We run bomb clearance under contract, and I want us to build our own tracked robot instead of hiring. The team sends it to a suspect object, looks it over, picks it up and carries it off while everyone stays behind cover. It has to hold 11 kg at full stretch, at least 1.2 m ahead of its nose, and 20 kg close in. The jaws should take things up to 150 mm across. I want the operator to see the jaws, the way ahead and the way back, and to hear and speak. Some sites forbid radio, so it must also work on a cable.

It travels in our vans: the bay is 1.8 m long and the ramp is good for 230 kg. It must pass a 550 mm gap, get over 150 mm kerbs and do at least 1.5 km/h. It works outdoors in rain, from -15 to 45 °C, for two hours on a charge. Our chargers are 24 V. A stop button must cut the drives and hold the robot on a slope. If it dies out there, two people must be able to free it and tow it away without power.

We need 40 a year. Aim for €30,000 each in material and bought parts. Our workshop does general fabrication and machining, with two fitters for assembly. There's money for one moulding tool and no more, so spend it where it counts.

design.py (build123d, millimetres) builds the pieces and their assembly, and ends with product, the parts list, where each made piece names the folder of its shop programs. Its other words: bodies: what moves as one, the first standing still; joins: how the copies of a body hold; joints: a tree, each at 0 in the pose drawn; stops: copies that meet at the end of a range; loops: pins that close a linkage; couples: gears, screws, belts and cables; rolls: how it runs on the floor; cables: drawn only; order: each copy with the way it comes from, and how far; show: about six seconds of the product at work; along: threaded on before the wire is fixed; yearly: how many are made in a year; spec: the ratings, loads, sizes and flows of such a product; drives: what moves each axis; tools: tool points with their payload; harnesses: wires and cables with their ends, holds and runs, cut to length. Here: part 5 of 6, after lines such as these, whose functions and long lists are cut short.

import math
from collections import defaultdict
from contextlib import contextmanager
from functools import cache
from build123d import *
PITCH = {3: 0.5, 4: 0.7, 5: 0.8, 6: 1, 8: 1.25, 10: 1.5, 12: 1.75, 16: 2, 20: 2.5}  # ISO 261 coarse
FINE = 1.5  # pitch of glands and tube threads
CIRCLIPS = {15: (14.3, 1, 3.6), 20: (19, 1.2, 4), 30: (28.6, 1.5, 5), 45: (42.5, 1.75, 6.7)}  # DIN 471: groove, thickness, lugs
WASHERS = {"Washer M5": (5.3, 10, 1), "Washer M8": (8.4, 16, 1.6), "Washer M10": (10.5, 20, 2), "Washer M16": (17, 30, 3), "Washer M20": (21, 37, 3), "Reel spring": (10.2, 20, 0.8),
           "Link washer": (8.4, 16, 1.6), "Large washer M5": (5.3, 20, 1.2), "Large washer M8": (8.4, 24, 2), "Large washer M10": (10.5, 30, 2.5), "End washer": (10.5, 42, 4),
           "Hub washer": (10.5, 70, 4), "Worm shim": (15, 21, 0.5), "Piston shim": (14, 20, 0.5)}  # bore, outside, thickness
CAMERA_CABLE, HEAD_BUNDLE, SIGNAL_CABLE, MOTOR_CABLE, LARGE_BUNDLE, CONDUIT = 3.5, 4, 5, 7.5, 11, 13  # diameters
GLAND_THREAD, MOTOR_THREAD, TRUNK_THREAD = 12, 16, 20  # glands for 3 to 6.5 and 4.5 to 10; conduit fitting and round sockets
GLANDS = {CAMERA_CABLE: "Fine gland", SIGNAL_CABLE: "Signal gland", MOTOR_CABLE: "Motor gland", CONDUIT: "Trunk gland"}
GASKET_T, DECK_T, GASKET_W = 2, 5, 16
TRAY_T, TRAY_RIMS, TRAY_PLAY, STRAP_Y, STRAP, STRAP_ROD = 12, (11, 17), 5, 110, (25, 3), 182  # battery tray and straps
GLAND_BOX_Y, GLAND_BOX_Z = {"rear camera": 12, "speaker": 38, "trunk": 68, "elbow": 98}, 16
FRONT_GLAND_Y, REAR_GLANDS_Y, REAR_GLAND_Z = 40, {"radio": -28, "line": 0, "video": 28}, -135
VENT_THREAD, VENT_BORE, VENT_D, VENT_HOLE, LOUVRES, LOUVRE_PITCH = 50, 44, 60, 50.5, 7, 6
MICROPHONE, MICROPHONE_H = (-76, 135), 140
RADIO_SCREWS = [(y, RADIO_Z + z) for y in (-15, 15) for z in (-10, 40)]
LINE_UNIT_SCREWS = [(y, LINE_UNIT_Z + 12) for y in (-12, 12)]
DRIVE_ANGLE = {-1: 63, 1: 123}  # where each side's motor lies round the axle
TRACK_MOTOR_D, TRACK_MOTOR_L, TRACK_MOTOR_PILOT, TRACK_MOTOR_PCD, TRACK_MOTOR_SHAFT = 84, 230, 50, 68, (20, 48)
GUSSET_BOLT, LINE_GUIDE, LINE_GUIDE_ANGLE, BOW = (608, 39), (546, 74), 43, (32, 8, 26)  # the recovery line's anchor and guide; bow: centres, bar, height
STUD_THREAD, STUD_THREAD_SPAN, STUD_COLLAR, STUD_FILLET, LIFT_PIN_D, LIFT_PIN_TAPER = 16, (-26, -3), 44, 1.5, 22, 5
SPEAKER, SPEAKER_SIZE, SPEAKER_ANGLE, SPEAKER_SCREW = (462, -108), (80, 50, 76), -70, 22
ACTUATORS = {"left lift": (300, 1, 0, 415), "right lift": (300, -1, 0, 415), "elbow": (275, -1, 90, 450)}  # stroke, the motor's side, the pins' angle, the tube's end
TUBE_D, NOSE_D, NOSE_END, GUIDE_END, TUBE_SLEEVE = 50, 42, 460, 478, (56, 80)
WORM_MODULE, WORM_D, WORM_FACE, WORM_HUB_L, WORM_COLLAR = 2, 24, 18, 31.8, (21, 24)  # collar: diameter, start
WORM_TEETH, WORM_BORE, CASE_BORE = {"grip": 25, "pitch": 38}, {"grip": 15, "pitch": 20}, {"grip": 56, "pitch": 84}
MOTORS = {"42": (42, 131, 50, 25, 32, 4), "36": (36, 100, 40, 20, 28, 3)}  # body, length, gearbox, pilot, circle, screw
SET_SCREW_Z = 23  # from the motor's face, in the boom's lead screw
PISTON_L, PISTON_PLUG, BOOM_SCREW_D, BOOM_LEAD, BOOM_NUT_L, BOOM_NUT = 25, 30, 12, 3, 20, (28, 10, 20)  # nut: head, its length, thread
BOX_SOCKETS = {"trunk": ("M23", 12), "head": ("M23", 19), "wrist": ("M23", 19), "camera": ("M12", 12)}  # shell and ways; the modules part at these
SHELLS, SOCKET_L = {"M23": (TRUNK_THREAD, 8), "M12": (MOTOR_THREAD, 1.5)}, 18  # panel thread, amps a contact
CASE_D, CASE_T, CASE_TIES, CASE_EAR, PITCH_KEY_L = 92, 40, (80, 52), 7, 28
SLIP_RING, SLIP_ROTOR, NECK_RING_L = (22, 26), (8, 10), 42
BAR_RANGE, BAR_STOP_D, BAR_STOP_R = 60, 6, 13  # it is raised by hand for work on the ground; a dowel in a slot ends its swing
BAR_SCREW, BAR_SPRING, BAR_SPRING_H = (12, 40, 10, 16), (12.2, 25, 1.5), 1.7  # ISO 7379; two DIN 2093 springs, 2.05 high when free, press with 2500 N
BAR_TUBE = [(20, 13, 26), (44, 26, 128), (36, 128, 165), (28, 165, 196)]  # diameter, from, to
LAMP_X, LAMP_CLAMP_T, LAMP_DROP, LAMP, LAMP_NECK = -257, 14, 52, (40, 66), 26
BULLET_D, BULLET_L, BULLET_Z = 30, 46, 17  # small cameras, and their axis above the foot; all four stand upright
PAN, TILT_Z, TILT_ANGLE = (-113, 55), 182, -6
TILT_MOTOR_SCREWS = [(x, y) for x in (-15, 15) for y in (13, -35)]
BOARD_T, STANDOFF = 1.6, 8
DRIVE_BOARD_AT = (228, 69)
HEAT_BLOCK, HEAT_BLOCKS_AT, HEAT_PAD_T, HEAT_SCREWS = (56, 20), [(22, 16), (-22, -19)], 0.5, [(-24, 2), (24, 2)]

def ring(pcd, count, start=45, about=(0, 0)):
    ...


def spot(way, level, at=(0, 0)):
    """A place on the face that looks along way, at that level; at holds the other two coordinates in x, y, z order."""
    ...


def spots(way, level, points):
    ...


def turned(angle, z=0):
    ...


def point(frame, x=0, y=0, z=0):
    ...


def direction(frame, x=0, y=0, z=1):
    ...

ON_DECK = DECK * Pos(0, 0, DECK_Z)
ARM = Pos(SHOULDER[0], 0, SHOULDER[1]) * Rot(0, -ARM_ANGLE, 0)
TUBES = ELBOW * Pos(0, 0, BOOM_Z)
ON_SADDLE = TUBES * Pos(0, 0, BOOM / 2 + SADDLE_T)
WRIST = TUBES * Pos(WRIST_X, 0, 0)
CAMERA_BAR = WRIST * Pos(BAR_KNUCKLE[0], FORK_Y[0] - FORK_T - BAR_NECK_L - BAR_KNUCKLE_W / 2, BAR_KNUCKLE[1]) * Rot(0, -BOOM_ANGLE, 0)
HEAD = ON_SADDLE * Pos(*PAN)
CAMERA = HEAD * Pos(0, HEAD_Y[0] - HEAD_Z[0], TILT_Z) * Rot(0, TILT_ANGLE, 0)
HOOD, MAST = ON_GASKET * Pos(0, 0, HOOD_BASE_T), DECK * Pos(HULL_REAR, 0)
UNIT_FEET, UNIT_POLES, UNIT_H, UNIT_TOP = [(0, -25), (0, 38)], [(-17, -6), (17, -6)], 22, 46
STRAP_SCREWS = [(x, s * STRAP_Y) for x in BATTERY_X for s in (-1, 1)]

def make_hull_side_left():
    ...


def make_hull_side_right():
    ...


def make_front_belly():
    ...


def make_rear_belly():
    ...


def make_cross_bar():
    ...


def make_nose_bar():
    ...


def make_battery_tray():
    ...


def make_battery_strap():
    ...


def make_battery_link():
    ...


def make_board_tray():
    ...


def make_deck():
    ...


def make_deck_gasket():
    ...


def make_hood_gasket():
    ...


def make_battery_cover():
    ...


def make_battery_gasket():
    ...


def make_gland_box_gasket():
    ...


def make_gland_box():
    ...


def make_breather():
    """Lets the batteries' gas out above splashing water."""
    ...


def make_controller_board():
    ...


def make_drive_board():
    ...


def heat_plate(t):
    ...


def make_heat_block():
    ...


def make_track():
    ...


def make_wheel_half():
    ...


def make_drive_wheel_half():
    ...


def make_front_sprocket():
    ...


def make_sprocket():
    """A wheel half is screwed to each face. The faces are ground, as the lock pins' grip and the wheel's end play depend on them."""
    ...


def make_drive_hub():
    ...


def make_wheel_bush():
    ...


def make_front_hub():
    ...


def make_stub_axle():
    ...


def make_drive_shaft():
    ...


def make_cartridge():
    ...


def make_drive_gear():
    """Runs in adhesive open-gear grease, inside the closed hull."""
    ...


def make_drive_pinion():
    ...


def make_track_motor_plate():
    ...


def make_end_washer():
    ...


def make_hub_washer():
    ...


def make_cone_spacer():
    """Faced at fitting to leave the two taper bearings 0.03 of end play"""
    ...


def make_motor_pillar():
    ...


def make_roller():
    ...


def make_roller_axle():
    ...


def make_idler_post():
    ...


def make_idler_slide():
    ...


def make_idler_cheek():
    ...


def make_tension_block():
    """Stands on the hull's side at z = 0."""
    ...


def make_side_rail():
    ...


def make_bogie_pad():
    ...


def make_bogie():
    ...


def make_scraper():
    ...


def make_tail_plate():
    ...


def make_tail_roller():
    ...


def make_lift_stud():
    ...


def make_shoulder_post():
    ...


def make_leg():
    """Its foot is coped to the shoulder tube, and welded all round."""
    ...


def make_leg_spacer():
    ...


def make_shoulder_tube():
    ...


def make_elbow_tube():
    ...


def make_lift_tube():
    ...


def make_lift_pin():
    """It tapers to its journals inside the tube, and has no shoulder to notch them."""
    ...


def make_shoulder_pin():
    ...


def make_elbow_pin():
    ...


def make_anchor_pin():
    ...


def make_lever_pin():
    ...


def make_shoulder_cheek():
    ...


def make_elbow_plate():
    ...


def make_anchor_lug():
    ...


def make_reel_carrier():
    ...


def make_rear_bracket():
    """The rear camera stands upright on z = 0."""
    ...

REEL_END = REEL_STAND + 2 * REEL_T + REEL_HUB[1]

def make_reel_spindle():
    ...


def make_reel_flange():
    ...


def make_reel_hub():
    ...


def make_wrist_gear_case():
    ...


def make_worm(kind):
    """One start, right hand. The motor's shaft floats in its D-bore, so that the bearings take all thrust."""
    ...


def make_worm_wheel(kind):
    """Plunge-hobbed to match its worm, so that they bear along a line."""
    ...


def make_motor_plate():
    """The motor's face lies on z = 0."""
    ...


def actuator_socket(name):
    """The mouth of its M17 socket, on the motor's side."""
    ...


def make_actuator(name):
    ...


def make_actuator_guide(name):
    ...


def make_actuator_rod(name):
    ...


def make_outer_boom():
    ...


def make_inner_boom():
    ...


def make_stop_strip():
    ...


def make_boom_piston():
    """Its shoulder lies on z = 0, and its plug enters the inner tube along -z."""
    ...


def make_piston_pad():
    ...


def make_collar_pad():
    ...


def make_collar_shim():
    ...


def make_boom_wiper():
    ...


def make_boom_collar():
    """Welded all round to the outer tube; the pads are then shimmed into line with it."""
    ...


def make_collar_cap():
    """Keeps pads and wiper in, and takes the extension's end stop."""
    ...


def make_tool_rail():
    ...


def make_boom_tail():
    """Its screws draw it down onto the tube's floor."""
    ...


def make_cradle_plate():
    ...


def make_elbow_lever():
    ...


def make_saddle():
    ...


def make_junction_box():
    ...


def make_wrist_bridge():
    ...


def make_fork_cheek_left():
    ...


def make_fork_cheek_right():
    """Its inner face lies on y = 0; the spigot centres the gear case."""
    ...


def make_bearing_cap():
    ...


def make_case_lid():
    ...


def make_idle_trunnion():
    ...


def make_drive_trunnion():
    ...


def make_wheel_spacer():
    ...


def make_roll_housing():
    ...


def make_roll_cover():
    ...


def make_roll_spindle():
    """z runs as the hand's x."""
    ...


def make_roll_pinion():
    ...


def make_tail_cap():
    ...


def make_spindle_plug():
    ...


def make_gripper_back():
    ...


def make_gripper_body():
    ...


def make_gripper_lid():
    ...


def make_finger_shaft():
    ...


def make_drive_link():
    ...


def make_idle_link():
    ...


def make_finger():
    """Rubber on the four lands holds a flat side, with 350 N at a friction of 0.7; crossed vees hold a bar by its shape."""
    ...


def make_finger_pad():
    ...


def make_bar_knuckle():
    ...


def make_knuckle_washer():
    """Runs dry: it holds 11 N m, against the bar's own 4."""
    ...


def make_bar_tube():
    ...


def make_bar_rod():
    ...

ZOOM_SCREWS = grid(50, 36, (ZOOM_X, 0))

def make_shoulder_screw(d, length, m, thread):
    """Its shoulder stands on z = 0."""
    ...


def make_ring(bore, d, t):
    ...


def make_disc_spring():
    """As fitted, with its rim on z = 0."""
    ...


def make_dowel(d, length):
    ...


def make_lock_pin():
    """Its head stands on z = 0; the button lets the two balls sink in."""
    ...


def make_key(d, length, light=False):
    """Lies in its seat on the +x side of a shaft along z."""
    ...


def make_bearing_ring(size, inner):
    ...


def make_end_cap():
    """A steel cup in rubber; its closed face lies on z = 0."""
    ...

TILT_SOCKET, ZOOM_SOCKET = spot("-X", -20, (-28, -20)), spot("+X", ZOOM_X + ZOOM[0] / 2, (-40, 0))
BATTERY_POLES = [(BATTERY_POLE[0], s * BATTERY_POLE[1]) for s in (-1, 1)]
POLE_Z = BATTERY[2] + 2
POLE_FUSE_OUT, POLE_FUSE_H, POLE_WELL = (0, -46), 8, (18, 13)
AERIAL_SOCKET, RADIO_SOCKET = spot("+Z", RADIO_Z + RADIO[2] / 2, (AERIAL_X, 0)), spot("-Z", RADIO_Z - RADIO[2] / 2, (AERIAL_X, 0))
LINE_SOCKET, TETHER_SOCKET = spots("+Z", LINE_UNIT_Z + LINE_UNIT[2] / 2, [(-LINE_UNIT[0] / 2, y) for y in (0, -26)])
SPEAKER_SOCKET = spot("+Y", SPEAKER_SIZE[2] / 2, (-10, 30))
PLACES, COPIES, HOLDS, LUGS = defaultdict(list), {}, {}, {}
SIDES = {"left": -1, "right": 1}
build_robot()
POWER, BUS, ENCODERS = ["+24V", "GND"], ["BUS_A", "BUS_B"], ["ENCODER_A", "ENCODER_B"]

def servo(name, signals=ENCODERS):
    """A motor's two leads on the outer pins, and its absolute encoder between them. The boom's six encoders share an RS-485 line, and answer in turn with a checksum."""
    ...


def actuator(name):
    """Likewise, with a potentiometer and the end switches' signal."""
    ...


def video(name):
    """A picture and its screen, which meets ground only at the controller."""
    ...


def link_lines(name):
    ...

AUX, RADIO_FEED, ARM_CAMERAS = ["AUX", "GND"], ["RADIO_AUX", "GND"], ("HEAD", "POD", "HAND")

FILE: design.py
PLUGS = {
    "Drive board": {"J1": ["GND", "+24V"], "J2": ["TRACK1", "TRACK2"], "J3": ["BRAKE_FEED", "BRAKE", "+5V", "GND", "TRACK_A", "TRACK_B"], "J4": actuator("LIFT"), "J5": BUS, "J6": ["COIL", "COIL"]},
    "Controller board": {"J1": ["GND", "+24V"], "J2": BUS, "J3": actuator("ELBOW"), "J4": ["TRUNK", "GND"], "J5": [*RADIO_FEED, *link_lines("RADIO")], "J6": [*RADIO_FEED, "RADIO_VIDEO", "GND"],
                         "J7": [*AUX, "REAR_VIDEO", "GND"], "J8": [*AUX, "DRIVE_VIDEO", "GND"], "J9": [*AUX, "VOICE"], "J10": [*AUX, "SOUND"],
                         "J11": BUS + [net for name in ARM_CAMERAS for net in (name + "_VIDEO", "GND")], "J12": BUS,
                         "J13": [*AUX, *link_lines("LINE"), "LINE_VIDEO", "GND", "NO_TETHER"]},
    "Boom board": {"J1": POWER, "J2": servo("BOOM"), "J3": [*servo("PAN"), *servo("TILT"), *BUS, *video("HEAD"), "GND", "AUX", "HEAD_LAMP", None],
                   "J4": [*servo("PITCH"), *servo("ROLL"), *servo("GRIP")], "J5": BUS + [net for name in ARM_CAMERAS for net in video(name)],
                   "J6": ["AUX", "WORK_LAMP", *AUX, *video("POD"), *AUX, *video("HAND")]},
}
CONTROLLER_PLUGS_Y = {"J2": -114, "J5": -96, "J13": -71, "J7": -48, "J8": -31, "J9": -15, "J11": 6, "J4": 26, "J3": 48, "J10": 70, "J6": 85, "J12": 99, "J1": 115}
BOOM_PLUGS = {"J1": (22, 22, 90), "J2": (12, -15, 90), "J3": (0, 47, 0), "J4": (6, -47, 0), "J5": (10, 18, 90), "J6": (-22, -47, 0)}
CUT_LIST = {
    "Battery plus": [210], "Battery minus": [190], "Standby feed": [230], "Charge": [230], "Left feed": [195], "Right feed": [230], "Control": [205, 205, 160, 250, 200],
    "Coil return": [195], "Left track motor": [200], "Left track brake and encoder": [220], "Left lift": [280, 255],
    "Left channel": [385, 85, 150, 160, 235, 235, 400, 255, 250, 550, 260], "Right track motor": [175], "Right track brake and encoder": [235],
    "Right lift": [280, 250], "Right channel": [385, 85, 150, 160, 235, 240, 250, 255, 340, 220], "Microphone": [310], "Drive camera": [130, 215],
    "Rear camera": [75, 655, 200], "Speaker": [610, 195], "Elbow": [425, 190], "Trunk socket": [40, 55], "Trunk": [1100, 120, 70, 85], "Boom motor": [145, 55],
    "Wrist socket": [55], "Camera socket": [45], "Head socket": [55], "Wrist": [140, 110, 165, 895, 210, 155, 345, 310, 320, 97, 255, 120, 280, 85], "Gripper": [70], "Neck": [295],
    "Head": [190, 105, 60, 220, 140, 230],
}
HARNESSES = []
CAMERA_LEAD = spot("+X", BULLET_L / 2, (0, BULLET_Z))
COAX, PAIR, BUS_CABLE = ("2x0.08 coax 75 ohm", 1.4), ("2x0.14 twisted pair, flex", 2), ("2x0.25 twisted pair cable", 4.5)
ENCODER_PAIR = ("2x0.08 screened twisted pair, robot cable", 2.2)  # the screens end on the plug's shell
CAMERA_CORD, ACTUATOR_CORD = ("4x0.08 screened robot cable", CAMERA_CABLE), ("6x0.34 flex cable", MOTOR_CABLE)  # a camera's cord has a 75 ohm core in a screen of its own
HULL_WIRED = HOLDS["drive camera gland"]["by"]
COLOURS = ["red", "black", "white", "blue", "yellow", "green", "grey", "brown", "pink"]


def lead(unit, face, by="lead", **more):
    """Where a bought unit's wires leave it; face is in the unit's own frame."""
    at = COPIES[unit][1] * face
    return {"on": unit, "by": by, "at": point(at), "out": direction(at), "row": direction(at, 1, 0, 0), **more}


def small_plug(unit, face, series="PH"):
    return lead(unit, face, f"JST {series} 6", fitted_in_place=True, keyed="by its length")


def actuator_plug(name, **more):
    """Angled toward the actuator's foot."""
    unit = f"{name.capitalize()} actuator-1"
    return lead(unit, actuator_socket(name), "M17 6", exit=direction(COPIES[unit][1], z=-1), **more)


def plug(board, ref, threaded=True):
    return {"board": board, "ref": ref, "fitted_in_place": threaded, "keyed": "by a numbered sleeve"}


def nets(end):
    return PLUGS[end["board"].split("-")[0]][end["ref"]]


def load(net, amps):
    return amps if net[-1] in "12" or net.endswith(("AUX", "LAMP")) else 0.1


def cable(kind, d, source, end, to, amps):
    """A cable from the unit at source to the board's plug at to; an actuator's has two heavy cores."""
    return {"kind": kind, "d": d, "from": source, "to": to,
            "cores": [[net, str(k), str(k), COLOURS[k - 1] + " AWG16" * (load(net, amps) > 5), load(net, amps)] for k, net in enumerate(nets(end), 1)]}


def cores(kind, source, first, to, start, names):
    """A cable of that kind and diameter, on pins that follow from first and from start."""
    return {"kind": kind[0], "d": kind[1], "from": source, "to": to, "cores": [[net, str(first + k), str(start + k), COLOURS[k], 0.1] for k, net in enumerate(names)]}


def harness(name, after, ends, runs, wires=(), cables=()):
    """runs: ends, holds and points in turn; each free length comes from the cut list."""
    lengths, runs = iter(CUT_LIST[name]), [run if isinstance(run, dict) else {"via": run} for run in runs]
    holds = {at: HOLDS[at] for run in runs for at in run["via"] if isinstance(at, str) and at in HOLDS}
    for run in runs:
        run["via"] = [item for at in run["via"][:-1] for item in ([at, next(lengths)] if isinstance(at, str) else [at])] + run["via"][-1:]
    HARNESSES.append({"name": name, "after": after, "ends": ends, "holds": holds, "runs": runs, "wires": list(wires), "cables": list(cables)})


def cord(name, after, unit, end, via, kind, d, amps):
    harness(name, after, {"unit": unit, "board": end}, [["unit", *via, "board"]], cables=[cable(kind, d, "unit", end, "board", amps)])


def led(frame, *points):
    return [point(frame, *p) for p in points]


def supply(size, amps, source, to, net="+24V", pins=(2, 1)):
    return [[name, f"{source}.{k}", f"{to}.{pin}", f"{size} silicone {COLOURS[k - 1]}", amps] for k, (name, pin) in enumerate(zip((net, "GND"), pins), 1)]

def wire_power():
    main, thin = "25 mm2 silicone", "AWG22 silicone"
    harness("Battery plus", HULL_WIRED, {"fuse": LUGS["plus"], "contactor": LUGS["contactor"]},
            [["fuse", *led(ON_DECK, (25, -8, -14), (75, -10, -14), (112, -10, 0), (125, -30, 22)), "contactor"]], [["BATTERY", "fuse.1", "contactor.1", f"{main} red", 90]])
    harness("Battery minus", HULL_WIRED, {"battery": LUGS["minus"], "bar": LUGS["fuse box"]},
            [["battery", *led(ON_DECK, (35, 22, -15), (75, 11, -14), (112, 11, 0), (125, 30, 22)), "bar"]], [["GND", "battery.1", "bar.1", f"{main} black", 90]])
    ends = {"fuse": lead("Pole fuse-1", spot("+X", 12, (-24, 8)), "spade 6.3"), "box": lead("Fuse box-1", spot("-Y", 7, (-4, 38)), "spade 6.3")}
    harness("Standby feed", HULL_WIRED, ends, [["fuse", *led(ON_DECK, (8, 25, -14), (40, 2, -14), (80, 0, -12), (104, 0, 10), (104, 30, 38)), "box"]],
            [["STANDBY", "fuse.1", "box.1", "AWG14 silicone red", 10]])
    ends = {"box": lead("Fuse box-1", Pos(14, 18, UNIT_TOP), "spade 6.3", pitch=9), "socket": lead("Charge socket-1", spot("-Z", -10))}
    harness("Charge", HULL_WIRED, ends, [["box", *led(ON_DECK, (150, 70, 68), (215, 62, 90), (225, 85, 90), (180, 85, 70)), "socket"]], supply("AWG16", 8, "box", "socket", "CHARGE", (1, 2)))
    ways = {"left": [(165, 70, 48), (162, 10, 66), (156, -35, 48)], "right": [(190, 88, 40), (260, 70, 66), (298, 45, 48)]}
    for k, ((side, way), z) in enumerate(zip(ways.items(), (40, 30)), 1):
        ends = {"box": lead("Fuse box-1", spot("+X", 28, (18.5, z)), "ferrule", pitch=9), "board": plug(f"Drive board-{k}", "J1", False)}
        harness(f"{side.capitalize()} feed", HULL_WIRED, ends, [["box", *led(ON_DECK, *way), "board"]], supply("AWG8", 36, "box", "board"))
    ends = {"fuse": lead("Fuse box-1", Pos(-14, 18, UNIT_TOP), "spade 4.8"), "coil": lead("Contactor-1", spot("-X", -28, (23, 38)), "spade 4.8"),
            "key": lead("Key switch contacts-1", spot("-Z", -40), "ferrule", pitch=12), "stop": lead("Stop button contacts-1", spot("-Z", -40), "ferrule", pitch=12),
            **{side: plug(f"Drive board-{k}", "J6", False) for k, side in enumerate(SIDES, 1)}}
    runs = [["fuse", *led(ON_DECK, (130, 104, 66), (200, 105, 88)), "key"], ["key", *led(ON_DECK, (250, 50, 108), (250, -50, 108)), "stop"],
            ["stop", *led(ON_DECK, (245, -95, 88), (262, -72, 66)), "left"], ["left", *led(ON_DECK, (270, -30, 78), (195, 40, 72)), "right"],
            ["right", *led(ON_DECK, (146, 15, 62), (152, -60, 58), (172, -80, 50)), "coil"]]
    harness("Control", HULL_WIRED, ends, runs, [["CONTROL", "fuse.1", "key.1", f"{thin} red", 1], ["KEY", "key.2", "stop.1", f"{thin} orange", 1],
                                                *[["COIL", a, b, f"{thin} yellow", 1] for a, b in (("stop.2", "left.1"), ("left.2", "right.1"), ("right.2", "coil.1"))]])
    ends = {"coil": lead("Contactor-1", spot("-X", -28, (14, 38)), "spade 4.8"), "bar": lead("Fuse box-1", spot("-Y", 7, (-18, 38)), "spade 4.8")}
    harness("Coil return", HULL_WIRED, ends, [["coil", *led(ON_DECK, (160, -62, 44), (120, -35, 50), (92, 10, 42)), "bar"]], [["GND", "coil.1", "bar.1", f"{thin} black", 0.2]])


def wire_channel(side, k, s):
    """Round the battery tray to the controller: a drive board's bus, the mast's units, and on the right the controller's feed. The tails rise through the deck's slot as it is lowered."""
    corner, *clips = [f"tray {k - 1 + n} clip" for n in (6, 4, 2, 0)]

    def to_plug(name, ref):
        ends[name], y = plug("Controller board-1", ref), CONTROLLER_PLUGS_Y[ref]
        runs.append([clips[2], [-225, s * 115, 185], [-262, y, 240], name])
        return ends[name]

    ends = {"drive": plug(f"Drive board-{k}", "J5") | {"after": HULL_WIRED}}
    runs = [["drive", *led(ON_DECK, (DRIVE_BOARD_AT[0] - s * 4, s * 24, 48), (DRIVE_BOARD_AT[0] + 4, s * 8, 0)), [270, s * 10, 265], [262, s * 10, 190], [205, s * 28, 155], corner],
            {"via": [corner, *clips], "cover": "ties"}]
    wires, cables = [], [cable(*BUS_CABLE, "drive", to_plug("bus", "J2" if s < 0 else "J12"), "bus", 0.1)]
    units = {"left": [("radio", lead("Radio-1", RADIO_SOCKET, "M12 8", fitted_in_place=True), "J5", [[470, -28, 320], [545, -28, 270], [545, -28, 185], [480, -28, 155]]),
                      ("line", lead("Line unit-1", LINE_SOCKET * turned(90), "M12 12", fitted_in_place=True, exit=direction(MAST, 1, 0, 0)), "J13", [[460, 0, 585], [495, 0, 500], [475, 0, 380], [465, 0, 210]])],
             "right": [("video", lead("Video transmitter-1", RADIO_SOCKET, "M12 4"), "J6", [[450, 28, 290], [468, 28, 205]])]}
    for name, unit, ref, loop in units[side]:
        ends[name], end = unit, to_plug(name + " plug", ref)
        runs.append([name, *loop, name + " gland", [290, REAR_GLANDS_Y[name] * 0.75, 158], [205, s * 30, 150], corner])
        cables.append(cable(f"{len(nets(end))}x0.14 screened cable", SIGNAL_CABLE, name, end, name + " plug", 0.4))
    if s > 0:
        ends["box"] = lead("Fuse box-1", spot("-Y", 7, (16, 40)), "ferrule", pitch=8, after=HULL_WIRED)
        runs.append(["box", *led(ON_DECK, (128, 40, 42), (148, 8, 25), (160, 0, -10)), [168, 0, 229], [174, 22, 165], corner])
        to_plug("feed", "J1")
        wires = supply("AWG12", 19, "box", "feed")
    harness(f"{side.capitalize()} channel", HOLDS[corner]["by"], ends, runs, wires, cables)


def wire_hull():
    for k, (side, s) in enumerate(SIDES.items(), 1):
        drive, name = f"Drive board-{k}", side.capitalize()
        for ref, what, x, z, size, amps in (("J2", "track motor", 22, -135, "AWG12 silicone", 25), ("J3", "track brake and encoder", 54, -165, "AWG24 PTFE", 0.4)):
            x, end = DRIVE_BOARD_AT[0] - s * x, plug(drive, ref)
            unit = lead(f"Track motor-{k}", turned(s * (DRIVE_ANGLE[s] - 115 + 25 * s)) * spot("+X", TRACK_MOTOR_D / 2, (0, z)))
            harness(f"{name} {what}", HULL_WIRED, {"unit": unit, "board": end}, [{"via": ["unit", *led(ON_DECK, (x, -s * 18, -22), (x, s * 4, 10), (x, s * 20, 56)), "board"], "cover": "twisted"}],
                    [[net, f"unit.{pin}", f"board.{pin}", f"{size} {COLOURS[pin - 1]}", amps] for pin, net in enumerate(nets(end), 1)])
        HOLDS[f"{side} lift gland"]["after"] = "@hood"
        unit = actuator_plug(f"{side} lift", after="Circlip 20-4")
        cord(f"{name} lift", HULL_WIRED, unit, plug(drive, "J4"), [[455, s * 100, 430], f"{side} lift gland", *led(ON_DECK, *LIFT_SLACK[side])], *ACTUATOR_CORD, 10)
        wire_channel(side, k, s)

    def to_controller(name, after, unit, ref, via, kind="4x0.25 screened robot cable", d=SIGNAL_CABLE, amps=0.4):
        cord(name, after, unit, plug("Controller board-1", ref), via, kind, d, amps)

    def down(name):
        return [name + " gland", *led(ON_DECK, (-268, GLAND_BOX_Y[name], -15), (-272, GLAND_BOX_Y[name] - 30, -50))]

    to_controller("Microphone", HULL_WIRED, lead("Microphone-1", spot("-Z", -8)), "J10", [[-110, 135, 285], [-230, 100, 275]], "3x0.14 screened cable", 3.5)
    to_controller("Drive camera", "Hatch gasket-1", lead("Small camera-4", CAMERA_LEAD), "J8",
                  [*led(ON_DECK, (-362, FRONT_GLAND_Y, 26)), "drive camera gland", *led(ON_DECK, (-256, FRONT_GLAND_Y - 12, -15), (-260, 5, -55))])
    to_controller("Rear camera", "Reel knob-1", lead("Small camera-1", CAMERA_LEAD), "J7",
                  [*led(ARM, (462, -167, -118)), "carrier clip", [148, -150, 610], [125, -110, 530], [85, -60, 440], [-60, -15, 385], *down("rear camera")])
    to_controller("Speaker", "Reel knob-1", lead("Speaker-1", SPEAKER_SOCKET, "M8 3"), "J9", [[95, -80, 560], [70, 20, 440], [-60, 38, 385], *down("speaker")], "3x0.25 screened robot cable")
    to_controller("Elbow", "Lever pin-1", actuator_plug("elbow"), "J3", [[-80, 90, 460], [-5, 100, 430], [-30, 102, 378], [-125, 100, 374], *down("elbow")], *ACTUATOR_CORD, 10)


LIFT_SLACK = {"left": [(240, -60, 62), (190, -58, 70), (178, -88, 72), (204, -102, 55)], "right": [(240, 78, 58), (205, 80, 72), (215, 100, 88), (248, 102, 62)]}


def fan_out(source, names, units, amps):
    """Fine wires from the pins of source to each unit's own pins; units gives the source's pins for each. A motor's leads are a size up."""
    return [[names[pin - 1], f"{source}.{pin}", f"{unit}.{k}", f"AWG{24 if names[pin - 1][-1] in '12' else 26} PTFE {COLOURS[(k - 1) % 6]}", load(names[pin - 1], amps if names[pin - 1][-1] in "12" else 0.5)]
            for unit, pins in units.items() for k, pin in enumerate(pins, 1) if not names[pin - 1].endswith(("VIDEO", "SCREEN", *BUS, *ENCODERS))]


def signal_lines(source, to, names, first=1, pair=PAIR):
    """A coax for each picture among the nets, and a twisted pair for each RS-485 line; the nets start at the source's pin first."""
    return [cores(COAX if net.endswith("VIDEO") else pair, source, first + k, to, 1 + k, names[k:k + 2]) for k, net in enumerate(names) if net.endswith(("VIDEO", BUS[0], ENCODERS[0]))]


def wire_boom():
    last, board = HOLDS["fork clip"]["by"], "Boom board-1"

    def inside(name):
        return lead(f"{name} socket-1", spot("-Z", -8))

    def outside(name, angle):
        """An angled plug, turned so far in its socket."""
        unit, face = f"{name} socket-1", turned(angle, SOCKET_L)
        return lead(unit, face, "{} {}".format(*BOX_SOCKETS[name.lower()]), fitted_in_place=True, keyed="by its shell's coding", exit=direction(COPIES[unit][1] * face, 0, 1, 0))

    names = PLUGS["Boom board"]["J5"]
    harness("Trunk socket", last, {"socket": inside("Trunk"), "power": plug(board, "J1"), "signals": plug(board, "J5")}, [["socket", "power"], ["socket", "signals"]],
            supply("AWG18", 7, "socket", "power", pins=(1, 2)), signal_lines("socket", "signals", names, 3))
    ends = {"boom": outside("Trunk", 180), "power": plug("Controller board-1", "J4"), "signals": plug("Controller board-1", "J11")}
    HOLDS["trunk split"] = {"at": point(ON_DECK, -276, 36, -56), "along": [-1, -2, -2]}
    harness("Trunk", last, ends,
            [{"via": ["boom", [325, 35, 1000], [302, 30, 880], [230, 45, 570], [150, 60, 450], [-60, 68, 388], "trunk gland"], "cover": "conduit 10"},
             ["trunk gland", *led(ON_DECK, (-268, 68, -15)), "trunk split"], ["trunk split", "power"], ["trunk split", "signals"]],
            supply("AWG16", 7, "boom", "power", "+24V>TRUNK", (1, 2)), signal_lines("boom", "signals", [net + ">GND" * net.endswith("SCREEN") for net in names], 3))
    d, length, *_ = MOTORS["42"]
    cord("Boom motor", last, lead("Boom motor-1", spot("-Z", -length, (-10, 0))), plug(board, "J2"), [*led(TUBES, (135, -14, 40)), "boom motor gland"], "6x0.25 flex cable", SIGNAL_CABLE, 2.9)

    for name, ref, amps in (("Wrist", "J4", 2.9), ("Camera", "J6", 0.5), ("Head", "J3", 0.9)):
        names = [net for net in PLUGS["Boom board"][ref] if net]
        harness(f"{name} socket", last, {"socket": inside(name), "board": plug(board, ref)}, [["socket", "board"]],
                fan_out("socket", names, {"board": range(1, len(names) + 1)}, amps), signal_lines("socket", "board", names))

    names, views, motors = PLUGS["Boom board"]["J4"], PLUGS["Boom board"]["J6"], {"pitch": 1, "roll": 7, "ring": 13}
    HOLDS["bar tie"] = {"tie": "Bar tube-1", "at": point(CAMERA_BAR, -75, 0, -BAR_TUBE[1][0] / 2 - 3), "along": [1, 0, 0]}
    ends = {"plug": outside("Wrist", 90), "pitch": lead("Pitch motor-1", spot("+X", d / 2, (0, 25 - length))), "roll": lead("Roll motor-1", spot("-Z", -length, (14, 0))),
            "ring": lead("Slip ring-1", spot("-Z", -SLIP_RING[1])), "hand": lead("Small camera-2", CAMERA_LEAD), "pod": lead("Small camera-3", CAMERA_LEAD, "solder"),
            "lamp": lead("Work lamp-1", spot("-Z", -LAMP[1])), "camera plug": outside("Camera", 90)}
    HOLDS["wrist split"] = {"at": point(TUBES, -115, -104, 48), "along": direction(TUBES, -4, 1, -1.5)}  # a shrunk boot joins both plugs' tails
    runs = [{"via": ["plug", "wrist split"], "cover": "sleeve"}, {"via": ["camera plug", "wrist split"], "cover": "sleeve"},
            {"via": ["wrist split", *led(TUBES, (-195, -44, 24)), "boom clip", [-120, -45, 800], [-261, -70, 691], [-410, -95, 830], "fork clip"], "cover": "spiral"},
            {"via": ["fork clip", *led(WRIST, (60, -104, 45), (130, -80, 42)), "bridge clip", *led(WRIST, (170, 55, 50)), "pitch"], "cover": "sleeve"},
            {"via": ["fork clip", *led(WRIST, (45, -100, 70), (80, -70, 110), (104, -50, 50), (100, -40, 8)), "roll"], "cover": "sleeve"},
            {"via": ["fork clip", *led(WRIST, (45, -90, 70), (75, -55, 100), (100, -25, 50), (92, -5, 8)), "ring"], "cover": "sleeve"},
            ["fork clip", *led(WRIST, (42, -95, 80), (70, -55, 120), (100, -10, 95), (85, 15, 45)), "hand clip", "hand"],
            {"via": ["fork clip", *led(WRIST, (30, -118, 45), (-10, -160, 30), (-60, -165, 50)), "bar tie", "lamp"], "cover": "sleeve"},
            ["bar tie", *led(CAMERA_BAR, (-160, 18, -20), (-255, 28, -18)), "pod gland", "pod"]]
    harness("Wrist", last, ends, runs, fan_out("plug", names, {unit: range(pin, pin + 6) for unit, pin in motors.items()}, 2.9) + fan_out("camera plug", views, {"lamp": (1, 2)}, 0.5),
            [pair for unit, pin in motors.items() for pair in signal_lines("plug", unit, names[pin - 1:pin + 5], pin, ENCODER_PAIR)]
            + [cores(CAMERA_CORD, "camera plug", pin, camera, 1, views[pin - 1:pin + 3]) for camera, pin in (("pod", 3), ("hand", 7))])
    rear = spot("-Z", -MOTORS["36"][1])
    harness("Gripper", "@grip motor", {"ring": lead("Slip ring rotor-1", Pos(0, 0, SLIP_ROTOR[1])), "motor": small_plug("Grip motor-1", rear, "XH")},
            [["ring", *led(WRIST, (23, 11, 0), (22, 0, 12), (20, -11, 0)), "motor"]], fan_out("ring", servo("GRIP"), {"motor": range(1, 7)}, 2.9), signal_lines("ring", "motor", servo("GRIP")))

    names = PLUGS["Boom board"]["J3"][:19]
    ends = {"plug": outside("Head", 0), "ring": lead("Neck slip ring-1", spot("-Z", -NECK_RING_L))}
    harness("Neck", last, ends, [{"via": ["plug", *led(ON_SADDLE, (0, 130, -35), (-50, 105, -60), (-103, 62, -45), (*PAN, 0)), "ring"], "cover": "sleeve"}],
            fan_out("plug", names, {"ring": range(1, 20)}, 0.9), signal_lines("plug", "ring", names))
    ends = {"ring": lead("Neck slip ring rotor-1", Pos(0, 0, SLIP_ROTOR[1])), "pan": small_plug("Pan motor-1", rear), "tilt": small_plug("Tilt motor-1", TILT_SOCKET),
            "zoom": small_plug("Zoom camera-1", ZOOM_SOCKET), "lamp": lead("Head lamp-1", spot("-Z", -28), "solder")}
    runs = [["ring", *led(HEAD, (-12, 25, 130), (-25, 28, 185), (-38, 10, 198)), "pan"], ["ring", *led(HEAD, (-4, 20, 130)), "tilt"],
            {"via": ["ring", "head clip", *led(HEAD, (0, 0, 150), (0, 12, 172), (0, -10, TILT_Z), (0, -65, TILT_Z), (15, -85, TILT_Z)), "camera clip"], "cover": "braid"},
            ["camera clip", *led(CAMERA, (68, -25, 0), (40, -42, 0)), "zoom"], ["camera clip", *led(CAMERA, (70, -40, 0), (20, -70, 0)), "lamp"]]
    harness("Head", HOLDS["camera clip"]["by"], ends, runs, fan_out("ring", names, {"pan": range(1, 7), "tilt": range(7, 13), "zoom": range(13, 19), "lamp": (18, 19)}, 0.9),
            [line for unit, pin in (("pan", 1), ("tilt", 7), ("zoom", 13)) for line in signal_lines("ring", unit, names[pin - 1:pin + 5], pin)])


# Rails: two 12.8 V 50 Ah blocks give the nominal 24 V, through a 100 A fuse on the pole and the contactor, to the fuse box: 40 A for each drive board, 20 A for the controller.
# A 15 A fuse on the pole serves the charging socket (10 A fuse) and the stop chain (3 A fuse): key switch and stop button feed the contactor's coil and both track brakes,
# so the brakes close even while the motors, running downhill, keep the rail alive.
# Each drive board runs a track motor (25 A, 44 for seconds) with its encoder and brake (1 A fuse), and a lift actuator (10 A, 12 A fuse).
# The controller runs the elbow actuator (likewise), and feeds the mast's three units, two cameras, speaker and microphone (2 A fuse), and the trunk (7 A fuse).
# Radio and video transmitter hang on a switched branch, which is live only while the line unit reports no tether; the same signal picks the one link whose orders are heard.
# The boom board runs extension, pitch and grip (to 2.9 A), roll (to 1.9 A), pan and tilt, two motors at full load at a time, and feeds three cameras and two lamps (2 A fuse).
# Pan and tilt are held to 0.16 and 0.34 A, their gearboxes' rated torque (0.3 and 0.63 A, the peak, for 0.2 s at starting); their shunts are read, and a blocked axis is switched off.
# Every board makes 5 V for its sensors; RS-485 joins them. The controller's board carries a tilt sensor. Each axis of arm and head reads its place at power-on, from a potentiometer or an absolute encoder.
wire_power()
wire_hull()
wire_boom()


# ---- What each piece is

OLIVE, GREEN, BLACK, PALE = "#2f3a2a paint", "#1d3b28 paint", "black paint", "#b9b5a3 paint"
ALLOY, SHEET, STEEL, SHAFT_STEEL, STAINLESS, ACETAL = "aluminium 6061-T6", "aluminium 5052-H32", "mild steel S235", "steel C45", "stainless steel 304", "acetal (POM)"
MADE = {
    (ALLOY, OLIVE): ["Hull side left", "Hull side right", "Cross bar", "Nose bar", "Battery tray", "Board tray", "Deck", "Hatch", "Gland box", "Wheel half", "Front sprocket", "Idler slide"],
    (SHEET, OLIVE): ["Front belly", "Rear belly"],
    (STEEL, OLIVE): ["Track motor plate", "Sprocket", "Drive wheel half", "Bogie", "Bogie pad", "Side rail", "Scraper", "Tension block", "Shoulder post",
                     "Leg", "Leg spacer", "Shoulder tube", "Lift tube", "Shoulder cheek", "Anchor lug"],
    (STEEL, GREEN): ["Elbow plate", "Hood", "Hood side", "Hood socket side", "Hood rib", "Hood base"],
    (STEEL, BLACK): ["Radio plate", "Ballast plate"],
    ("structural steel S355", OLIVE): ["Tail plate"],
    ("alloy steel 42CrMo4", "blackened steel"): ["Lift stud", "Lift pin"],
    (ALLOY, GREEN): ["Reel carrier", "Idler cheek", "Bar knuckle", "Bar tube", "Lamp clamp"],
    (SHAFT_STEEL, OLIVE): ["Cartridge", "Drive hub", "Front hub"],
    (ALLOY, BLACK): ["Breather", "Elbow tube", "Outer boom", "Boom collar", "Cradle plate", "Elbow lever", "Saddle", "Junction box", "Junction lid", "Tool rail", "Wrist gear case"],
    (ALLOY, "black anodised"): ["Inner boom", "Wrist bridge", "Collar cap", "Boom tail", "Motor plate", "Fork cheek left", "Fork cheek right", "Case lid", "Idle trunnion", "Roll housing", "Roll cover", "Tail cap", "Gripper back", "Gripper body",
                                          "Gripper lid", "Drive link", "Idle link", "Finger", "Head spindle", "Head hub", "Head housing", "Head lid", "Camera back", "Camera front", "Camera rear"],
    (SHEET, BLACK): ["Camera cover", "Hand bracket"],
    (ALLOY, PALE): ["Reel flange", "Camera pod", "Pod lid", "Fairlead post"],
    (SHEET, PALE): ["Camera bracket", "Rear bracket"],
    (ALLOY, "aluminium"): ["Heat block", "Roller", "Idler post", "Stop strip", "Bearing cap", "Bar rod", "Pan shelf", "Tilt shelf", "Head pillar", "Spindle plug"],
    (SHAFT_STEEL, "blackened steel"): ["Stub axle", "Drive shaft", "Cone spacer", "End washer", "Motor pillar", "Drive gear", "Drive pinion", "Roller axle", "Hub washer", "Shoulder pin", "Elbow pin", "Anchor pin",
                                       "Lever pin", "Reel spindle", "Wheel spacer", "Drive trunnion", "Roll spindle", "Roll pinion", "Finger shaft", "Head pinion"],
    (STAINLESS, "stainless steel"): ["Battery strap", "Collar shim"],
    ("phosphor bronze", "bronze"): ["Knuckle washer", "Wheel bush"],
    ("brass C360", "brass"): ["Head gear"],
    ("copper", "tinned copper"): ["Battery link", "Bus bar"],
    (ACETAL, "black plastic"): ["Boom piston", "Collar pad"],
    ("PTFE", "white plastic"): ["Piston pad"],
    (ACETAL, "#b9b5a3 plastic"): ["Tail roller", "Reel hub"],
    ("PA12", "black plastic"): ["Battery cover", "Slot liner"],
    ("rubber NR", "black rubber"): ["Track"],
    ("rubber EPDM", "black rubber"): ["Deck gasket", "Hatch gasket", "Hood gasket", "Gland box gasket", "Finger pad", "Boom wiper"],
    ("foam", "black rubber"): ["Battery gasket"],  # closed-cell EPDM
    ("FR4", "green"): ["Controller board", "Drive board", "Boom board"],
}
STANDARDS = {"Cap": "ISO4762", "Button": "ISO7380", "Countersunk": "ISO10642", "Set": "ISO4026", "Hexagon": "ISO4017"}


def thread(male, d, z0, z1, pitch=None, at=Pos()):
    return {"male": male, "d": d, "pitch": pitch or PITCH[d], "from": point(at, z=z0), "to": point(at, z=z1)}


def tapped(places, m, depth):
    return [thread(False, m, 0, -depth, at=p) for p in places]


def bought(name, grams, finish, material, *threads, **more):
    return {"bought": name, "grams": grams, "finish": finish, "material": material, **({"threads": list(threads)} if threads else {}), **more}


def gear_motor(piece, name, grams, holes, finish=BLACK):
    return {piece: bought(name, grams, finish, "steel", *holes), piece + " shaft": {"bought": name, "finish": "steel", "material": "steel"}}


def face_holes(size):
    *_, pcd, m = MOTORS[size]
    return tapped(spots("+Z", 0, ring(pcd, 4)), m, 10)


PIECES = {name: {"folder": name.lower().replace(" ", "_"), "material": material, "finish": finish} for (material, finish), names in MADE.items() for name in names}
THREADS = {
    "Battery tray": tapped(spots("+Z", TRAY_T, STRAP_SCREWS), 6, TRAY_T),
    "Stub axle": [thread(True, 20, -38, -14)],
    "Lift stud": [thread(True, STUD_THREAD, *STUD_THREAD_SPAN)],
    "Breather": [thread(True, 12, -12, -2, FINE)],
    "Deck": [thread(False, 12, 0, -DECK_T, FINE, Pos(*MICROPHONE))],
    "Reel spindle": [thread(True, 10, REEL_END + 16, REEL_END + 3.5)],
}
for piece, threads in THREADS.items():
    PIECES[piece]["threads"] = threads
PIECES |= {piece: {"bought": f"{STANDARDS[piece.split()[0]]} {piece.split()[2]}", "finish": "blackened steel"} for piece in PLACES if " screw M" in piece}
PIECES |= {f"Bearing 6002 {which} ring": {"bought": "BEARING 6002"} for which in ("inner", "outer")}
PIECES |= {f"Bearing {size} {which} ring": bought(name, grams[k], "ground steel", "bearing steel 100Cr6") for k, which in enumerate(("inner", "outer")) for size, name, *grams in (
    ("30206", "tapered roller bearing 30206, 30 x 62 x 17.25 mm", 145, 85),
    ("7000", "angular contact ball bearing 7000, 10 x 26 x 8", 6, 13), ("7002", "angular contact ball bearing 7002, 15 x 32 x 9", 10, 20),
    ("6202", "sealed ball bearing 6202-2RS, 15 x 35 x 11", 14, 31), ("6004", "sealed ball bearing 6004-2RS, 20 x 42 x 12", 23, 46),
    ("6005", "sealed ball bearing 6005-2RS, 25 x 47 x 12", 28, 52),
    ("6806", "sealed ball bearing 6806, 30 x 42 x 7", 10, 16), ("6809", "sealed ball bearing 6809, 45 x 58 x 7", 15, 25))}
BOOM_SCREW, SENSED = "lead screw Tr12x3 with machined end and bronze nut", "with multi-turn absolute encoder (5 V, two-wire RS-485, addressed)"
for name, (stroke, side, *_) in ACTUATORS.items():
    unit = f"linear actuator 24 V 10 A, 7500 N, 12 mm/s, stroke {stroke}, {'left' if side > 0 else 'right'} hand, IP66, with brake, end switches and potentiometer"
    PIECES |= {f"{name.capitalize()} actuator{part}": bought(unit, *words) for part, *words in (
        ("", 4450, GREEN, "aluminium"), (" rod", 1200, "stainless steel", "stainless steel"), (" guide", 80, "aluminium", "aluminium"))}
for kind, worm, wheel, grams in (("grip", "Worm", "Worm wheel", (150, 240)), ("pitch", "Pitch worm", "Pitch wheel", (185, 520))):
    unit = f"matched worm gear set, module {WORM_MODULE}, {WORM_TEETH[kind]}:1: case-hardened, ground worm and throated bronze wheel"
    PIECES |= {worm: bought(unit, grams[0], "ground steel", "case-hardened steel 16MnCr5"), wheel: bought(unit, grams[1], "bronze", "phosphor bronze")}
SLIP, NECK_SLIP = "capsule slip ring 22 x 26 mm, 6 ways, 5 A, IP65", "capsule slip ring 22 x 42 mm, 24 ways, 2 A, IP65"
STOP, KEY = "emergency stop button 22 mm, 40 mm head, NC 10 A", "key switch 22 mm, NO 10 A"
PIECES |= {
    **gear_motor("Track motor", "planetary gear motor 24 V 500 W, 49:1, 60 N m, with 4 N m brake and encoder", 8500, tapped(spots("+Z", 0, ring(TRACK_MOTOR_PCD, 4)), 6, 14)),
    **gear_motor("Boom motor", f"planetary gear motor 42 mm, 24 V 45 W, 14:1, 0.9 N m, IP67, {SENSED}", 600, face_holes("42"), "steel"),
    **gear_motor("Pitch motor", f"planetary gear motor 42 mm, 24 V 60 W, 56:1, 4.5 N m, IP67, {SENSED}", 680, face_holes("42")),
    **gear_motor("Roll motor", f"planetary gear motor 42 mm, 24 V 45 W, 504:1, 15 N m, IP67, {SENSED}", 760, face_holes("42")),
    **gear_motor("Grip motor", f"planetary gear motor 36 mm, 24 V 60 W, 111:1, 6 N m, JST XH socket, {SENSED}", 440, face_holes("36")),
    **gear_motor("Pan motor", f"planetary gear motor 36 mm, 24 V 10 W, 516:1, 2 N m, {SENSED}", 400, face_holes("36")),
    **gear_motor("Tilt motor", f"worm gear motor 24 V 10 W, 670:1, 3 N m, {SENSED}", 380, tapped(spots("+Z", 0, TILT_MOTOR_SCREWS), 4, 10)),
    "Boom screw": bought(BOOM_SCREW, 290, "steel", "steel C45", *tapped([spot("+X", 10, (0, SET_SCREW_Z))], 5, 5)),
    "Boom nut": bought(BOOM_SCREW, 80, "bronze", "bronze", thread(True, BOOM_NUT[2], 0, BOOM_NUT_L, FINE)),
    "Slip ring": bought(SLIP, 24, "black plastic", "plastic"),
    "Slip ring rotor": bought(SLIP, 6, "black plastic", "plastic"),
    "Neck slip ring": bought(NECK_SLIP, 30, "black plastic", "plastic"),
    "Neck slip ring rotor": bought(NECK_SLIP, 6, "black plastic", "plastic"),
    "Battery": bought("lithium iron phosphate battery 12.8 V 50 Ah, for two in series, with sunk handle", 6500, "dark grey plastic", "ABS", *tapped(spots("+Z", POLE_Z, BATTERY_POLES), 6, 14)),
    "Pole fuse": bought("battery pole fuse block with 100 A main fuse and 15 A fuse", 110, "black plastic", "plastic", *tapped([Pos(*POLE_FUSE_OUT, POLE_FUSE_H)], 6, POLE_FUSE_H)),
    "Pole cap": bought("insulating cap 18 mm", 3, "red rubber", "rubber"),
    "Thermal pad": bought("insulating thermal pad 56 x 20 x 0.5, silicone on glass cloth, 3.5 W/mK", 1.2, "grey rubber", "silicone"),
    "Contactor": bought("sealed DC contactor 150 A, coil 24 V 4 W with suppressor", 400, "black plastic", "plastic", *tapped(spots("+Z", UNIT_H, UNIT_POLES), 6, 12)),
    "Fuse box": bought("sealed fuse box 100 A with minus bar: slow fuses 40, 40 and 20 A, and on a second inlet 10 and 3 A", 220, "black plastic", "plastic", *tapped(spots("+Z", UNIT_H, UNIT_POLES), 6, 12)),
    "Charge socket": bought("panel socket M12 power, 2 ways, 16 A, IP67, with screw cap", 35, "nickel", "brass", thread(True, MOTOR_THREAD, 0, -10, FINE)),
    **{f"{name.capitalize()} socket": bought(f"round panel socket {shell}, {ways} ways, {SHELLS[shell][1]} A, {'coding 2, ' * (name == 'wrist')}IP67, with leads", 60 if shell == "M23" else 28,
                                             "nickel", "zinc", thread(True, SHELLS[shell][0], 0, -8, FINE)) for name, (shell, ways) in BOX_SOCKETS.items()},
    "Vent": bought("louvred vent M50 x 1.5 with flame screen, 8 cm2 free", 26, "black plastic", "nylon", thread(True, VENT_THREAD, 0, -12, FINE)),
    "Vent nut": bought("gland lock nut M50 x 1.5, brass", 28, "nickel", "brass", thread(False, VENT_THREAD, 0, 5, FINE)),
    "Cable gaiter": bought("corrugated cable gaiter 30 x 64, cuff 16, EPDM", 18, "black rubber", "rubber EPDM"),
    "Actuator sleeve": bought("rubber sleeve 48.5 x 56 x 80, EPDM", 48, "black rubber", "rubber EPDM"),
    "Stop button": bought(STOP, 35, "red plastic", "plastic"),
    "Stop button contacts": bought(STOP, 30, "black plastic", "plastic"),
    "Key switch": bought(KEY, 60, "chrome", "zinc"),
    "Key switch contacts": bought(KEY, 30, "black plastic", "plastic"),
    **{piece: bought(f"{name}, IP66, with aerial socket", grams, BLACK, "aluminium", *tapped(spots("-X", 0, RADIO_SCREWS), 5, 12), *tapped([AERIAL_SOCKET], 10, 12))
       for piece, name, grams in (("Radio", "data and voice radio modem 24 V 8 W", 420), ("Video transmitter", "video transmitter 24 V 10 W", 420))},
    "Line unit": bought("cable link modem for data, voice and video 24 V 3 W, IP66, with M12 tether socket and a contact that its plug opens", 220, BLACK, "aluminium", *tapped(spots("+X", 0, LINE_UNIT_SCREWS), 5, 12)),
    "Whip aerial": bought("whip aerial 900 mm, M10 stud", 140, "stainless steel", "stainless steel", thread(True, 10, 0, -10)),
    "Rod aerial": bought("rod aerial 500 mm, M10 stud", 110, "black plastic", "glass fibre", thread(True, 10, 0, -10)),
    "Microphone": bought("stalk microphone with amplifier 24 V, M12 x 1.5", 60, "black plastic", "aluminium", thread(True, 12, 0, -8, FINE)),
    "Speaker": bought("weatherproof speaker with amplifier 24 V 10 W", 380, GREEN, "plastic", *tapped(spots("-Z", 0, [(0, -SPEAKER_SCREW), (0, SPEAKER_SCREW)]), 6, 10)),
    "Small camera": bought("bullet camera 24 V 1.5 W, isolated supply, IP67", 90, "dark grey paint", "aluminium", *tapped([spot("-Z", 0)], 6, 11)),
    "Zoom camera": bought("zoom block camera 24 V 5 W, isolated supply, RS-485", 260, "black plastic", "plastic", *tapped(spots("+Y", 0, ZOOM_SCREWS), 4, 8)),
    "Work lamp": bought("LED spot lamp 24 V 10 W, IP67", 130, "aluminium", "aluminium"),
    "Head lamp": bought("LED spot lamp 24 V 3 W, IP67", 45, "aluminium", "aluminium"),
    "Pod window": bought("glass disc 30 x 3", 5, "clear", "glass"),
    "Camera window": bought("glass disc 46 x 3", 12, "clear", "glass"),
    "Track cord": bought("endless woven aramid band 19 x 1.5, 2234 long, 12 kN", 70, "black rubber", "aramid webbing"),
    "Recovery line": bought("braided aramid line 2 mm, 60 m", 200, "#b9b5a3 plastic", "cord"),
    "Reel knob": bought("star knob 44 mm, M10 bush with locking insert", 35, "#7a3b2a plastic", "bakelite", *tapped([spot("-Z", 2)], 10, 15)),
    "Lock pin": bought("ball lock pin 10 x 30 with button head, hardened stainless", 38, "blackened steel", "stainless steel"),
    "Eye bolt": bought("eye bolt DIN580 M8, 140 kg, steel C15E, zinc-plated", 47, "blackened steel", "forged steel C15E", thread(True, 8, 0, -13)),
    "Line guide": bought("bow handle, 32 centres, bar 8, 2 x M4, stainless", 27, "stainless steel", "stainless steel", *tapped(spots("-Z", 0, ring(BOW[0], 2, 0)), 4, 9.5)),
    "Tube plug": bought("ribbed plug for square tube 40 x 40 x 3", 7, "black plastic", "LDPE"),
    "Rod plug": bought("ribbed plug for round tube 18 x 3", 1.4, "black plastic", "LDPE"),
    "Pivot bush": bought("flanged sintered bush 20 x 26 x 25, flange 32 x 3", 41, "bronze", "sintered bronze"),
    "Finger bush": bought("flanged sintered bush 15 x 21 x 10, flange 27 x 3", 16, "bronze", "sintered bronze"),
    "Axle seal": bought("radial lip seal 40 x 62 x 7, nbr", 27, "black rubber", "rubber"),
    "Roll seal": bought("radial lip seal 55 x 63 x 5, nbr", 8, "black rubber", "rubber"),
    "End cap": bought("gearbox end cap 20 x 4, steel cup in nbr", 2.5, "black rubber", "rubber"),
    "Motor seal": bought("square-section sealing ring 40.5 x 46.5 x 4, nbr", 2, "black rubber", "rubber"),
    "Cartridge O-ring": {"bought": "ORING 86x2"},
    "Axle key": bought("feather key DIN6885 A 8 x 7 x 28, steel C45", 11.5, "steel", "steel C45"),
    "Pinion key": bought("feather key DIN6885 A 6 x 6 x 25, steel C45", 7, "steel", "steel C45"),
    "Roll key": bought("feather key DIN6885 A 4 x 4 x 18, steel C45", 2.2, "steel", "steel C45"),
    "Pitch key": bought("feather key DIN6885 A 6 x 6 x 28, steel C45", 7.5, "steel", "steel C45"),
    "Head key": bought("feather key DIN6885 A 4 x 4 x 14, steel C45", 1.7, "steel", "steel C45"),
    **{piece: bought("shim ring DIN 988 {} x {} x {}".format(*WASHERS[piece]), 0.6, "steel", "steel") for piece in ("Worm shim", "Piston shim")},
    "Knuckle spring": bought("disc spring 25 x 12.2 x 1.5, 2.05 high when free, fitted at 1.7 with 2500 N", 4.4, "blackened steel", "spring steel"),
    "Knuckle screw": bought("shoulder screw 12 x 40, M10, ISO 7379, 12.9", 58, "steel", "alloy steel 12.9", thread(True, BAR_SCREW[2], 0, -BAR_SCREW[3])),
    "Wheel key": bought("feather key DIN6885 A 5 x 5 x 25, steel C45", 4.7, "steel", "steel C45"),
    **{f"Circlip {d}": bought(f"shaft circlip DIN 471 {d} x {t}, groove {groove} x {t + 0.1:g}", round(d * d * t / 400, 1), "blackened steel", "spring steel", flexible=True)
       for d, (groove, t, _) in CIRCLIPS.items()},
    "Tail roller screw": bought("shoulder screw 10 x 30, M8, ISO 7379, 12.9", 33, "blackened steel", "alloy steel 12.9", thread(True, 8, 0, -13)),
    "Link screw": bought("shoulder screw 8 x 10, M6, ISO 7379, 12.9", 11, "blackened steel", "alloy steel 12.9", thread(True, 6, 0, -11)),
    "Link washer": {"bought": "NYLON M8"},
    "Standoff": bought("brass hexagon standoff M3 x 8 with 6 mm stud", 1.8, "brass", "brass", thread(True, 3, 0, -6), thread(False, 3, STANDOFF, 2)),
    **{f"Large washer M{m}": bought(f"large or penny washer {name}, zinc steel", grams, "zinc steel", "mild steel")
       for m, name, grams in ((5, "M5, 20 x 1.2", 2.8), (8, "ISO7093 M8, 24 x 2", 6.2), (10, "ISO7093 M10, 30 x 2.5", 12))},
    **{f"Washer M{m}": {"bought": f"ISO7089 M{m}"} for m in (5, 8, 10, 16, 20)},
    **{f"Locking nut M{m}": {"bought": f"ISO7040 M{m}"} for m in (6, 16, 20)},
    **{piece: {"bought": f"ISO2338 {piece.split()[1]}"} for piece in PLACES if piece.startswith("Dowel")},
    **{piece: {"bought": f"GLAND M{MOTOR_THREAD if cable == MOTOR_CABLE else GLAND_THREAD}", "finish": "black plastic"} for cable, piece in GLANDS.items() if cable != CONDUIT},
    "Trunk gland": bought("conduit fitting M20 x 1.5 for corrugated conduit 10 x 13, nylon, IP66", 13, "black plastic", "nylon", thread(True, TRUNK_THREAD, 0, -8, FINE)),
    "Battery rod": {"bought": f"ROD M6x{STRAP_ROD}"},
    "Gland nut": {"bought": "ISO4035 M12x1.5"},
    "Panel nut": {"bought": "ISO4035 M16x1.5"},
    "Nut M10": {"bought": "ISO4032 M10"},
    "Reel spring": bought("wave spring washer 10.2 x 20, 2 high, 40 N/mm", 0.8, "stainless steel", "spring steel", flexible=True),
    **{f"Cable clip {d}": bought(f"cushioned P-clip for {d} mm, M5", 3, "black rubber", "nylon") for d in (HEAD_BUNDLE, SIGNAL_CABLE, LARGE_BUNDLE)},
}


def copies(piece, shape):
    return [at * shape for at in PLACES[piece]]


if __name__ == "__main__":
    assembly = Compound(children=[
        *copies("Hull side left", make_hull_side_left()),  # Hull side left
        *copies("Front belly", make_front_belly()),  # Front belly
        *copies("Rear belly", make_rear_belly()),  # Rear belly
        *copies("Battery tray", make_battery_tray()),  # Battery tray
        *copies("Board tray", make_board_tray()),  # Board tray
        *copies("Nose bar", make_nose_bar()),  # Nose bar
        *copies("Cross bar", make_cross_bar()),  # Cross bar
        *copies("Hull side right", make_hull_side_right()),  # Hull side right
        *copies("Cartridge", make_cartridge()),  # Cartridge
        *copies("Drive shaft", make_drive_shaft()),  # Drive shaft
        *copies("Cone spacer", make_cone_spacer()),  # Cone spacer
        *copies("Drive gear", make_drive_gear()),  # Drive gear
        *copies("End washer", make_end_washer()),  # End washer
        *copies("Track motor plate", make_track_motor_plate()),  # Track motor plate
        *copies("Drive pinion", make_drive_pinion()),  # Drive pinion
        *copies("Motor pillar", make_motor_pillar()),  # Motor pillar
        *copies("Shoulder post", make_shoulder_post()),  # Shoulder post
        *copies("Tail plate", make_tail_plate()),  # Tail plate
        *copies("Tail roller", make_tail_roller()),  # Tail roller
        *copies("Side rail", make_side_rail()),  # Side rail
        *copies("Bogie pad", make_bogie_pad()),  # Bogie pad
        *copies("Bogie", make_bogie()),  # Bogie
        *copies("Scraper", make_scraper()),  # Scraper
        *copies("Roller", make_roller()),  # Roller
        *copies("Roller axle", make_roller_axle()),  # Roller axle
        *copies("Idler slide", make_idler_slide()),  # Idler slide
        *copies("Tension block", make_tension_block()),  # Tension block
        *copies("Idler post", make_idler_post()),  # Idler post
        *copies("Idler cheek", make_idler_cheek()),  # Idler cheek
        *copies("Stub axle", make_stub_axle()),  # Stub axle
        *copies("Front hub", make_front_hub()),  # Front hub
        *copies("Wheel half", make_wheel_half()),  # Wheel half

        *copies("Sprocket", make_sprocket()),  # Sprocket
        *copies("Front sprocket", make_front_sprocket()),  # Front sprocket
        *copies("Drive wheel half", make_drive_wheel_half()),  # Drive wheel half
        *copies("Drive hub", make_drive_hub()),  # Drive hub
        *copies("Wheel bush", make_wheel_bush()),  # Wheel bush
        *copies("Hub washer", make_hub_washer()),  # Hub washer
        *copies("Lock pin", make_lock_pin()),  # Lock pin
        *copies("Track", make_track()),  # Track
        *copies("Battery strap", make_battery_strap()),  # Battery strap
        *copies("Battery link", make_battery_link()),  # Battery link
        *copies("Controller board", make_controller_board()),  # Controller board
        *copies("Deck gasket", make_deck_gasket()),  # Deck gasket
        *copies("Deck", make_deck()),  # Deck
        *copies("Breather", make_breather()),  # Breather
        *copies("Drive board", make_drive_board()),  # Drive board
        *copies("Heat block", make_heat_block()),  # Heat block
        *copies("Thermal pad", heat_plate(HEAT_PAD_T)),  # Thermal pad
        *copies("Gland box gasket", make_gland_box_gasket()),  # Gland box gasket
        *copies("Gland box", make_gland_box()),  # Gland box
        *copies("Hood gasket", make_hood_gasket()),  # Hood gasket
        *copies("Battery gasket", make_battery_gasket()),  # Battery gasket
        *copies("Battery cover", make_battery_cover()),  # Battery cover
        *copies("Shoulder tube", make_shoulder_tube()),  # Shoulder tube
        *copies("Anchor lug", make_anchor_lug()),  # Anchor lug
        *copies("Leg", make_leg()),  # Leg
        *copies("Leg spacer", make_leg_spacer()),  # Leg spacer
        *copies("Shoulder cheek", make_shoulder_cheek()),  # Shoulder cheek
        *copies("Elbow plate", make_elbow_plate()),  # Elbow plate
        *copies("Lift tube", make_lift_tube()),  # Lift tube
        *copies("Lift pin", make_lift_pin()),  # Lift pin
        *copies("Shoulder pin", make_shoulder_pin()),  # Shoulder pin
        *copies("Lift stud", make_lift_stud()),  # Lift stud
        *copies("Left lift actuator", make_actuator("left lift")),  # Left lift actuator
        *copies("Left lift actuator rod", make_actuator_rod("left lift")),  # Left lift actuator rod
        *copies("Left lift actuator guide", make_actuator_guide("left lift")),  # Left lift actuator guide
        *copies("Right lift actuator", make_actuator("right lift")),  # Right lift actuator
        *copies("Right lift actuator rod", make_actuator_rod("right lift")),  # Right lift actuator rod
        *copies("Right lift actuator guide", make_actuator_guide("right lift")),  # Right lift actuator guide
        *copies("Elbow actuator", make_actuator("elbow")),  # Elbow actuator
        *copies("Elbow actuator rod", make_actuator_rod("elbow")),  # Elbow actuator rod
        *copies("Elbow actuator guide", make_actuator_guide("elbow")),  # Elbow actuator guide
        *copies("Actuator sleeve", make_ring(TUBE_D - 1.5, *TUBE_SLEEVE)),  # Actuator sleeve
        *copies("Worm", make_worm("grip")),  # Worm
        *copies("Pitch worm", make_worm("pitch")),  # Pitch worm
        *copies("Pitch wheel", make_worm_wheel("pitch")),  # Pitch wheel
        *copies("Pitch key", make_key(WORM_BORE["pitch"], PITCH_KEY_L)),  # Pitch key
        *copies("Worm shim", make_ring(*WASHERS["Worm shim"])),  # Worm shim
        *copies("Bearing 7000 inner ring", make_bearing_ring("7000", True)),  # Bearing 7000 inner ring
        *copies("Bearing 7000 outer ring", make_bearing_ring("7000", False)),  # Bearing 7000 outer ring
        *copies("End cap", make_end_cap()),  # End cap
        *copies("Motor plate", make_motor_plate()),  # Motor plate
        *copies("Worm wheel", make_worm_wheel("grip")),  # Worm wheel
        *copies("Wheel spacer", make_wheel_spacer()),  # Wheel spacer
        *copies("Reel carrier", make_reel_carrier()),  # Reel carrier
        *copies("Rear bracket", make_rear_bracket()),  # Rear bracket
        *copies("Reel spindle", make_reel_spindle()),  # Reel spindle
        *copies("Reel hub", make_reel_hub()),  # Reel hub
        *copies("Reel flange", make_reel_flange()),  # Reel flange
        *copies("Elbow tube", make_elbow_tube()),  # Elbow tube
        *copies("Outer boom", make_outer_boom()),  # Outer boom
        *copies("Cradle plate", make_cradle_plate()),  # Cradle plate
        *copies("Elbow lever", make_elbow_lever()),  # Elbow lever
        *copies("Saddle", make_saddle()),  # Saddle
        *copies("Junction box", make_junction_box()),  # Junction box
        *copies("Tool rail", make_tool_rail()),  # Tool rail
        *copies("Inner boom", make_inner_boom()),  # Inner boom
        *copies("Wrist bridge", make_wrist_bridge()),  # Wrist bridge
        *copies("Boom collar", make_boom_collar()),  # Boom collar
        *copies("Collar cap", make_collar_cap()),  # Collar cap
        *copies("Boom wiper", make_boom_wiper()),  # Boom wiper
        *copies("Collar shim", make_collar_shim()),  # Collar shim
        *copies("Collar pad", make_collar_pad()),  # Collar pad
        *copies("Piston pad", make_piston_pad()),  # Piston pad
        *copies("Piston shim", make_ring(*WASHERS["Piston shim"])),  # Piston shim
        *copies("Boom piston", make_boom_piston()),  # Boom piston
        *copies("Stop strip", make_stop_strip()),  # Stop strip
        *copies("Boom tail", make_boom_tail()),  # Boom tail
        *copies("Elbow pin", make_elbow_pin()),  # Elbow pin
        *copies("Anchor pin", make_anchor_pin()),  # Anchor pin
        *copies("Lever pin", make_lever_pin()),  # Lever pin
        *copies("Fork cheek right", make_fork_cheek_right()),  # Fork cheek right
        *copies("Roll housing", make_roll_housing()),  # Roll housing
        *copies("Roll spindle", make_roll_spindle()),  # Roll spindle
        *copies("Roll pinion", make_roll_pinion()),  # Roll pinion
        *copies("Roll cover", make_roll_cover()),  # Roll cover
        *copies("Gripper body", make_gripper_body()),  # Gripper body
        *copies("Gripper back", make_gripper_back()),  # Gripper back
        *copies("Finger shaft", make_finger_shaft()),  # Finger shaft
        *copies("Gripper lid", make_gripper_lid()),  # Gripper lid
        *copies("Drive link", make_drive_link()),  # Drive link
        *copies("Idle link", make_idle_link()),  # Idle link
        *copies("Finger", make_finger()),  # Finger
        *copies("Finger pad", make_finger_pad()),  # Finger pad
        *copies("Tail cap", make_tail_cap()),  # Tail cap
        *copies("Spindle plug", make_spindle_plug()),  # Spindle plug
        *copies("Idle trunnion", make_idle_trunnion()),  # Idle trunnion
        *copies("Drive trunnion", make_drive_trunnion()),  # Drive trunnion
        *copies("Wrist gear case", make_wrist_gear_case()),  # Wrist gear case
        *copies("Case lid", make_case_lid()),  # Case lid
        *copies("Fork cheek left", make_fork_cheek_left()),  # Fork cheek left
        *copies("Bearing cap", make_bearing_cap()),  # Bearing cap
        *copies("Bar knuckle", make_bar_knuckle()),  # Bar knuckle
        *copies("Knuckle washer", make_knuckle_washer()),  # Knuckle washer
        *copies("Knuckle spring", make_disc_spring()),  # Knuckle spring
        *copies("Knuckle screw", make_shoulder_screw(*BAR_SCREW)),  # Knuckle screw
        *copies("Dowel 6x16", make_dowel(BAR_STOP_D, 16)),  # Dowel 6x16
        *copies("Bar tube", make_bar_tube()),  # Bar tube
        *copies("Bar rod", make_bar_rod()),  # Bar rod
